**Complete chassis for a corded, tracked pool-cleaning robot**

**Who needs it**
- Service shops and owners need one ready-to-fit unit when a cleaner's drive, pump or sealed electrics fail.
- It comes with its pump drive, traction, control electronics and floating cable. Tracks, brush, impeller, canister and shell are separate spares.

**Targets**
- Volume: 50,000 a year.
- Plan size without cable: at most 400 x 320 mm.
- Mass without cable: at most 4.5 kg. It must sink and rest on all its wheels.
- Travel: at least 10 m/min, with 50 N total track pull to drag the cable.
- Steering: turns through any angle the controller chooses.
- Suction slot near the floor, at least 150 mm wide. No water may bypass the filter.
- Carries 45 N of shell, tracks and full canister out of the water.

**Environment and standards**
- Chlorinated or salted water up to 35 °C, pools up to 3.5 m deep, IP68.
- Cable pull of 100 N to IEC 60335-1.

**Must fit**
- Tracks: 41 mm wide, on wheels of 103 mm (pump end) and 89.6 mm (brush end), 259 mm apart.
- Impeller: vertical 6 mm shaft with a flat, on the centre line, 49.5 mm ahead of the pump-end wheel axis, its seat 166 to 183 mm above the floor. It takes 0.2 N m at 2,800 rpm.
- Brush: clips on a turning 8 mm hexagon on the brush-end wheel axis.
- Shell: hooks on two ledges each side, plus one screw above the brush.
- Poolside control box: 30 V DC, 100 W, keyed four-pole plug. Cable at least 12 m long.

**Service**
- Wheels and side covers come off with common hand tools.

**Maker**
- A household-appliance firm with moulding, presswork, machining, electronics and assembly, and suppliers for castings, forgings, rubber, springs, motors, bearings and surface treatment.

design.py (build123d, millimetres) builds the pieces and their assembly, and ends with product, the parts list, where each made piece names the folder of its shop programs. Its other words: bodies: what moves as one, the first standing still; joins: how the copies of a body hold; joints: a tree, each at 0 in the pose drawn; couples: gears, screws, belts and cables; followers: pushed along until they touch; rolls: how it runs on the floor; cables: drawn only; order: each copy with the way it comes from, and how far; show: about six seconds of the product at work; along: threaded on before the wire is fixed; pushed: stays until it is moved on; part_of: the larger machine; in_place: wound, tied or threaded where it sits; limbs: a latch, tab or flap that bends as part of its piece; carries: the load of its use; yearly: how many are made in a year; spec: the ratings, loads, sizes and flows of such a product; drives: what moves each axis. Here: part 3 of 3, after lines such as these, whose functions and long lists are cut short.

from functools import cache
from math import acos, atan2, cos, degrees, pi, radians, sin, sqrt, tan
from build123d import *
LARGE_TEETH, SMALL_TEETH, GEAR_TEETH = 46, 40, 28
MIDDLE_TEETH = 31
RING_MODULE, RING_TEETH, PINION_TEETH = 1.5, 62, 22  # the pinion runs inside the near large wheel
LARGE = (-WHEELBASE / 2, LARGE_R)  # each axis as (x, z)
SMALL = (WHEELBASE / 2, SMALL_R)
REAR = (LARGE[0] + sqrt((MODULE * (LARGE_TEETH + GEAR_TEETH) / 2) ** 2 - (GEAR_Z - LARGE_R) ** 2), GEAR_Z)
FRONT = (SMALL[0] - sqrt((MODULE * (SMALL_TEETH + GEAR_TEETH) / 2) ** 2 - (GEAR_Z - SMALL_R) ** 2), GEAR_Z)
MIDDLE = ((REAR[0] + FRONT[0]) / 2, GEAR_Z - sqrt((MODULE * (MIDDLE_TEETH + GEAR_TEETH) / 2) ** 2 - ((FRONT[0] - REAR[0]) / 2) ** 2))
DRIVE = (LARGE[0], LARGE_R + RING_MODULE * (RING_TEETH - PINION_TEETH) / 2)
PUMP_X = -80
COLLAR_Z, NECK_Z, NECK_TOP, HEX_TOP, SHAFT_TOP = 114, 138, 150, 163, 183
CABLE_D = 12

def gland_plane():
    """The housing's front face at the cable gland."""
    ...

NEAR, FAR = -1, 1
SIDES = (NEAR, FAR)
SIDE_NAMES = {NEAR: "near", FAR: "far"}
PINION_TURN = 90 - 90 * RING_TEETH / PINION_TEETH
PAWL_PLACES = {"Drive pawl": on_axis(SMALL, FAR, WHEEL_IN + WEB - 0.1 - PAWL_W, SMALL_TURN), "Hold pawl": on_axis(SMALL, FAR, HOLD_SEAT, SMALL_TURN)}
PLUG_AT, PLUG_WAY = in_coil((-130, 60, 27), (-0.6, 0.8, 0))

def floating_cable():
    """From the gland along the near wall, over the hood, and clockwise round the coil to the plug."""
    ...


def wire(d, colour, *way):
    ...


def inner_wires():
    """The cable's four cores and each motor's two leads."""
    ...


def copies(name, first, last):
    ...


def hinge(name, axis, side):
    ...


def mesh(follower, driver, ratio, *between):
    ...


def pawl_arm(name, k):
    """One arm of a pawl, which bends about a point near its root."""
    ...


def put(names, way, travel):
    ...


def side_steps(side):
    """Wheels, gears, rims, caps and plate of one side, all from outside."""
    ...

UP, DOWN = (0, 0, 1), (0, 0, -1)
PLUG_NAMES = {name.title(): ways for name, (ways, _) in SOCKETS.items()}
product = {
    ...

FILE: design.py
    "bodies": {
        "chassis": ["Chassis tub-1"],
        "pump": ["Pump rotor-1"],
        "traction": ["Traction shaft-1", "Drive pin-1", "Drive pinion-1", "E-clip-5"],
        **{f"{name} large wheel": [f"Large wheel-{n}", f"Large rim-{n}", f"Large hub cap-{n}", *copies("Bush", 2 * n - 1, 2 * n), *copies("Screw 4x12", 3 * n - 2, 3 * n)] for n, name in ((1, "near"), (2, "far"))},
        **{f"{name} {gear_name} gear": [copy] for n, name in ((1, "near"), (2, "far")) for gear_name, copy in (("rear", f"Wheel gear-{2 * n - 1}"), ("middle", f"Middle gear-{n}"), ("front", f"Wheel gear-{2 * n}"))},
        "brush axle": ["Brush axle-1", "Drive pin-2", "Drive pin-3", "Drive pawl-1", "E-clip-3", "E-clip-4", "Axle cap-3", "Axle cap-4",
                       "Small wheel-1", "Small rim-1", "Small hub cap-1", *copies("Screw 4x12", 7, 9)],
        "far small wheel": ["Lag wheel-1", "Small rim-2", "Small hub cap-2", *copies("Screw 4x12", 10, 12)]},
    "joins": [
        *[[seal, "Shaft collar-1", "press"] for seal in copies("Shaft seal", 1, 2)], ["Traction seal-1", "Chassis tub-1", "press"],
        *[[pin, "Brush axle-1", "press"] for pin in copies("Drive pin", 2, 3)],
        *[[copy, "Chassis tub-1", "press"] for copy in ("Stub axle-1", "Stub axle-2", "Bush-5", "Bush-6")],
        *[[f"Bush-{k}", f"Large wheel-{(k + 1) // 2}", "press"] for k in range(1, 5)],
        *[[f"Axle cap-{k + 1}", axle, "snap"] for k, axle in enumerate(("Stub axle-1", "Stub axle-2", "Brush axle-1", "Brush axle-1"))],
        *[[f"{size} hub cap-{n}", f"{size} rim-{n}", "snap"] for size in ("Large", "Small") for n in (1, 2)],
        *[[f"{name} socket-1", "Control board-1", "solder"] for name in PLUG_NAMES],
        *[[f"{name} plug-1", f"{name} socket-1", "press"] for name in PLUG_NAMES],  # sprung contacts and a latch that a finger frees
        *[[flap, "Chassis tub-1", "snap"] for flap in copies("Drain flap", 1, 3)],
        ["Wall tie-1", "Chassis tub-1", "tie"]],
    "joints": [
        {"name": "pump", "type": "hinge", "on": "chassis", "moves": "pump", "at": [PUMP_X, 0, HEX_TOP], "axis": [0, 0, 1]},
        hinge("traction", DRIVE, NEAR), hinge("brush axle", SMALL, NEAR), hinge("far small wheel", SMALL, FAR),
        *[hinge(f"{SIDE_NAMES[side]} {name}", axis, side) for side in SIDES for name, axis in (("large wheel", LARGE), ("rear gear", REAR), ("middle gear", MIDDLE), ("front gear", FRONT))]],
    "couples": [
        mesh("near large wheel", "traction", PINION_TEETH / RING_TEETH, "Large wheel-1", "Drive pinion-1"),
        mesh("near rear gear", "near large wheel", -LARGE_TEETH / GEAR_TEETH, "Wheel gear-1", "Large wheel-1"),
        mesh("near middle gear", "near rear gear", -GEAR_TEETH / MIDDLE_TEETH, "Middle gear-1", "Wheel gear-1"),
        mesh("near front gear", "near middle gear", -MIDDLE_TEETH / GEAR_TEETH, "Wheel gear-2", "Middle gear-1"),
        mesh("brush axle", "near front gear", -GEAR_TEETH / SMALL_TEETH, "Small wheel-1", "Wheel gear-2"),
        mesh("far front gear", "far small wheel", -SMALL_TEETH / GEAR_TEETH, "Wheel gear-4", "Lag wheel-1"),
        mesh("far middle gear", "far front gear", -GEAR_TEETH / MIDDLE_TEETH, "Middle gear-2", "Wheel gear-4"),
        mesh("far rear gear", "far middle gear", -MIDDLE_TEETH / GEAR_TEETH, "Wheel gear-3", "Middle gear-2"),
        mesh("far large wheel", "far rear gear", -GEAR_TEETH / LARGE_TEETH, "Large wheel-2", "Wheel gear-3")],
    "limbs": [pawl_arm(name, k) for name in PAWL_PLACES for k in (1, 2)],
    "followers": [{"joint": "far small wheel", "between": ["Lag wheel-1", "drive pawl 1"], "pushed": True},
                  *[{"joint": f"hold pawl {k}", "between": [f"hold pawl {k}", "Lag wheel-1"], "toward": -1} for k in (1, 2)]],
    "drives": [
        {"joint": "pump", "by": ["Pump motor-1", "Pump rotor-1"], "rated": 0.2, "peak": 0.4, "speed": 16800},  # the peak is the soft start's limit of 5 A
        {"joint": "traction", "by": ["Traction motor-1", "Traction shaft-1"], "rated": 1.5, "peak": 2.3, "speed": 660}],  # the peak is the bridge's limit of 1.5 A, which saves the teeth in a jam
    "rolls": {"along": [1, 0, 0], "driven_by": "near large wheel",
              "wheels": [["near large wheel", "Large rim-1"], ["far large wheel", "Large rim-2"], ["brush axle", "Small rim-1"], ["far small wheel", "Small rim-2"]]},
    # Supply: 30 V DC, 3.3 A, from the control box at the poolside, whose stop button cuts it; floating cable, cores 1 and 2, to the supply socket and a 5 A fuse.
    # Command and diagnosis: cores 3 and 4, an RS-485 pair, by surge diodes to a transceiver that bears 25 V between the two grounds and a short to 30 V.
    # Logic: 5 V, 14 mA, from the regulator on the board, for the bridge's current reference; from that 3.3 V, 12 mA, for the controller, the transceiver and the tilt sensor.
    # Pump motor: 30 V, 2.5 A, switched by a MOSFET with a shunt; two leads of 0.75 mm2 from the pump socket.
    # Traction motor: pulsed to 24 V, 1 A, limited to 1.5 A by the reversing bridge and its shunt; two leads of 0.5 mm2 from the traction socket.
    # At work the traction motor takes a third of its rating, so both draw about 2.8 A. In a hard push the controller slows the pump to keep the sum within 100 W.
    # The pump motor's 16 W of heat leave by the brass collar (0.27 W/K) and the housing's walls (0.19 W/K): its can runs 36 K above the pool.
    "cables": [wire(CABLE_D, "#858784 rubber", *floating_cable()), *inner_wires()],
    "order": [
        {"put": ["Chassis tub-1"]},
        *[put(f"Stub axle-{(side + 3) // 2}", (0, side, 0), 20) for side in SIDES],
        put(copies("Ballast weight", 1, 2), UP, 110),
        put(copies("Ballast cover", 1, 2), UP, 110),
        put(copies("Screw 4x12", 17, 20), UP, 100),
        put(copies("Drain flap", 1, 3), DOWN, 20),
        {"group": "gland", "steps": [{"put": ["Cable gland-1"]}, put("Gland O-ring-1", -gland_plane().z_dir, 14)]},
        put("@gland", gland_plane().z_dir, 20),  # the cable comes with the supply plug crimped on, which passes the hole and the nut
        put("Gland nut-1", -gland_plane().z_dir, 12),
        put("Tie seal-1", (0, NEAR, 0), 20),
        {"put": ["Wall tie-1"], "in_place": "tied"},
        {"group": "traction unit", "steps": [{"put": ["Traction motor-1", "Traction shaft-1"]}, put("Motor bracket-1", (0, NEAR, 0), 45), put(copies("Gearbox screw", 1, 4), (0, NEAR, 0), 30)]},
        {"put": ["@traction unit"], "path": [[0, 4, 0], [0, 0, -1], [0, 18, 0], [0, 0, -100]]},
        put("Motor saddle-1", DOWN, 60),
        put(copies("Screw 4x12", 25, 26) + copies("Screw 4x12", 37, 38), DOWN, 90),
        put("Traction seal-1", (0, NEAR, 0), 20),
        {"group": "collar", "steps": [{"put": ["Shaft collar-1"]}, put("Shaft seal-1", UP, 20), put("Shaft seal-2", UP, 10), put("Collar O-ring-1", UP, 20)]},
        {"group": "pump unit", "steps": [{"put": ["Pump motor-1", "Pump rotor-1"]}, put("@collar", UP, 55), put(copies("Pump screw", 3, 4), UP, 50),
                                         put("Pump cradle-1", DOWN, 50), put(copies("Pump screw", 1, 2), DOWN, 15)]},
        put("@pump unit", DOWN, 175),
        put(copies("Screw 4x12", 27, 28), DOWN, 80),
        {"group": "board", "steps": [{"put": ["Control board-1"]}, put([f"{name} socket-1" for name in PLUG_NAMES], DOWN, 10)]},
        put("@board", DOWN, 80),
        put(copies("Screw 4x12", 21, 24), DOWN, 90),
        put([f"{name} plug-1" for name in PLUG_NAMES], DOWN, 70),
        {"group": "closure", "steps": [{"put": ["Housing closure-1"]}, put("Housing gasket-1", UP, 10), put("Desiccant-1", UP, 35), put("Trim weight-1", UP, 25), put(copies("Screw 4x25", 5, 6), UP, 30)]},
        put("@closure", DOWN, 40),
        put(copies("Screw 4x12", 29, 36) + copies("Screw 4x25", 1, 4), DOWN, 55),
        put("Brush axle-1", (0, NEAR, 0), 285),
        put("Drive pin-1", (cos(radians(PINION_TURN)), 0, sin(radians(PINION_TURN))), 25),
        put("Drive pinion-1", (0, NEAR, 0), 15),
        {"put": ["E-clip-5"], "path": [[0, 0, 6], [0, -15, 0]]},
        *side_steps(NEAR), *side_steps(FAR),
        {"put": ["Coil tie-1"], "in_place": "tied"},  # packing: it hangs on the coiled cable and is cut off before use
        put("Cable plug-1", PLUG_WAY, 30)],  # it comes moulded on the cable, like the gland
    "show": [{"move": {"pump": 1080}, "seconds": 1},
             {"move": {"pump": 2160, "traction": 90}, "seconds": 0.7, "steady": True},
             {"move": {"pump": 8640, "traction": 1260}, "seconds": 4.3, "steady": True}],
    "carries": [{"on": ["Chassis tub-1"], "newtons": 45}],  # shell, tracks and a full canister, out of the water
    "part_of": "robotic pool cleaner",
    "spec": {"grams": 3600,
             "volts": 30, "watts": 100, "ip": 68,
             "loads": [{"joint": "traction", "newton_metres": 2.3}, {"on": "Cable gland-1", "newtons": 100, "way": [1, 0, 0]}]},  # the cable's pull to IEC 60335-1
}
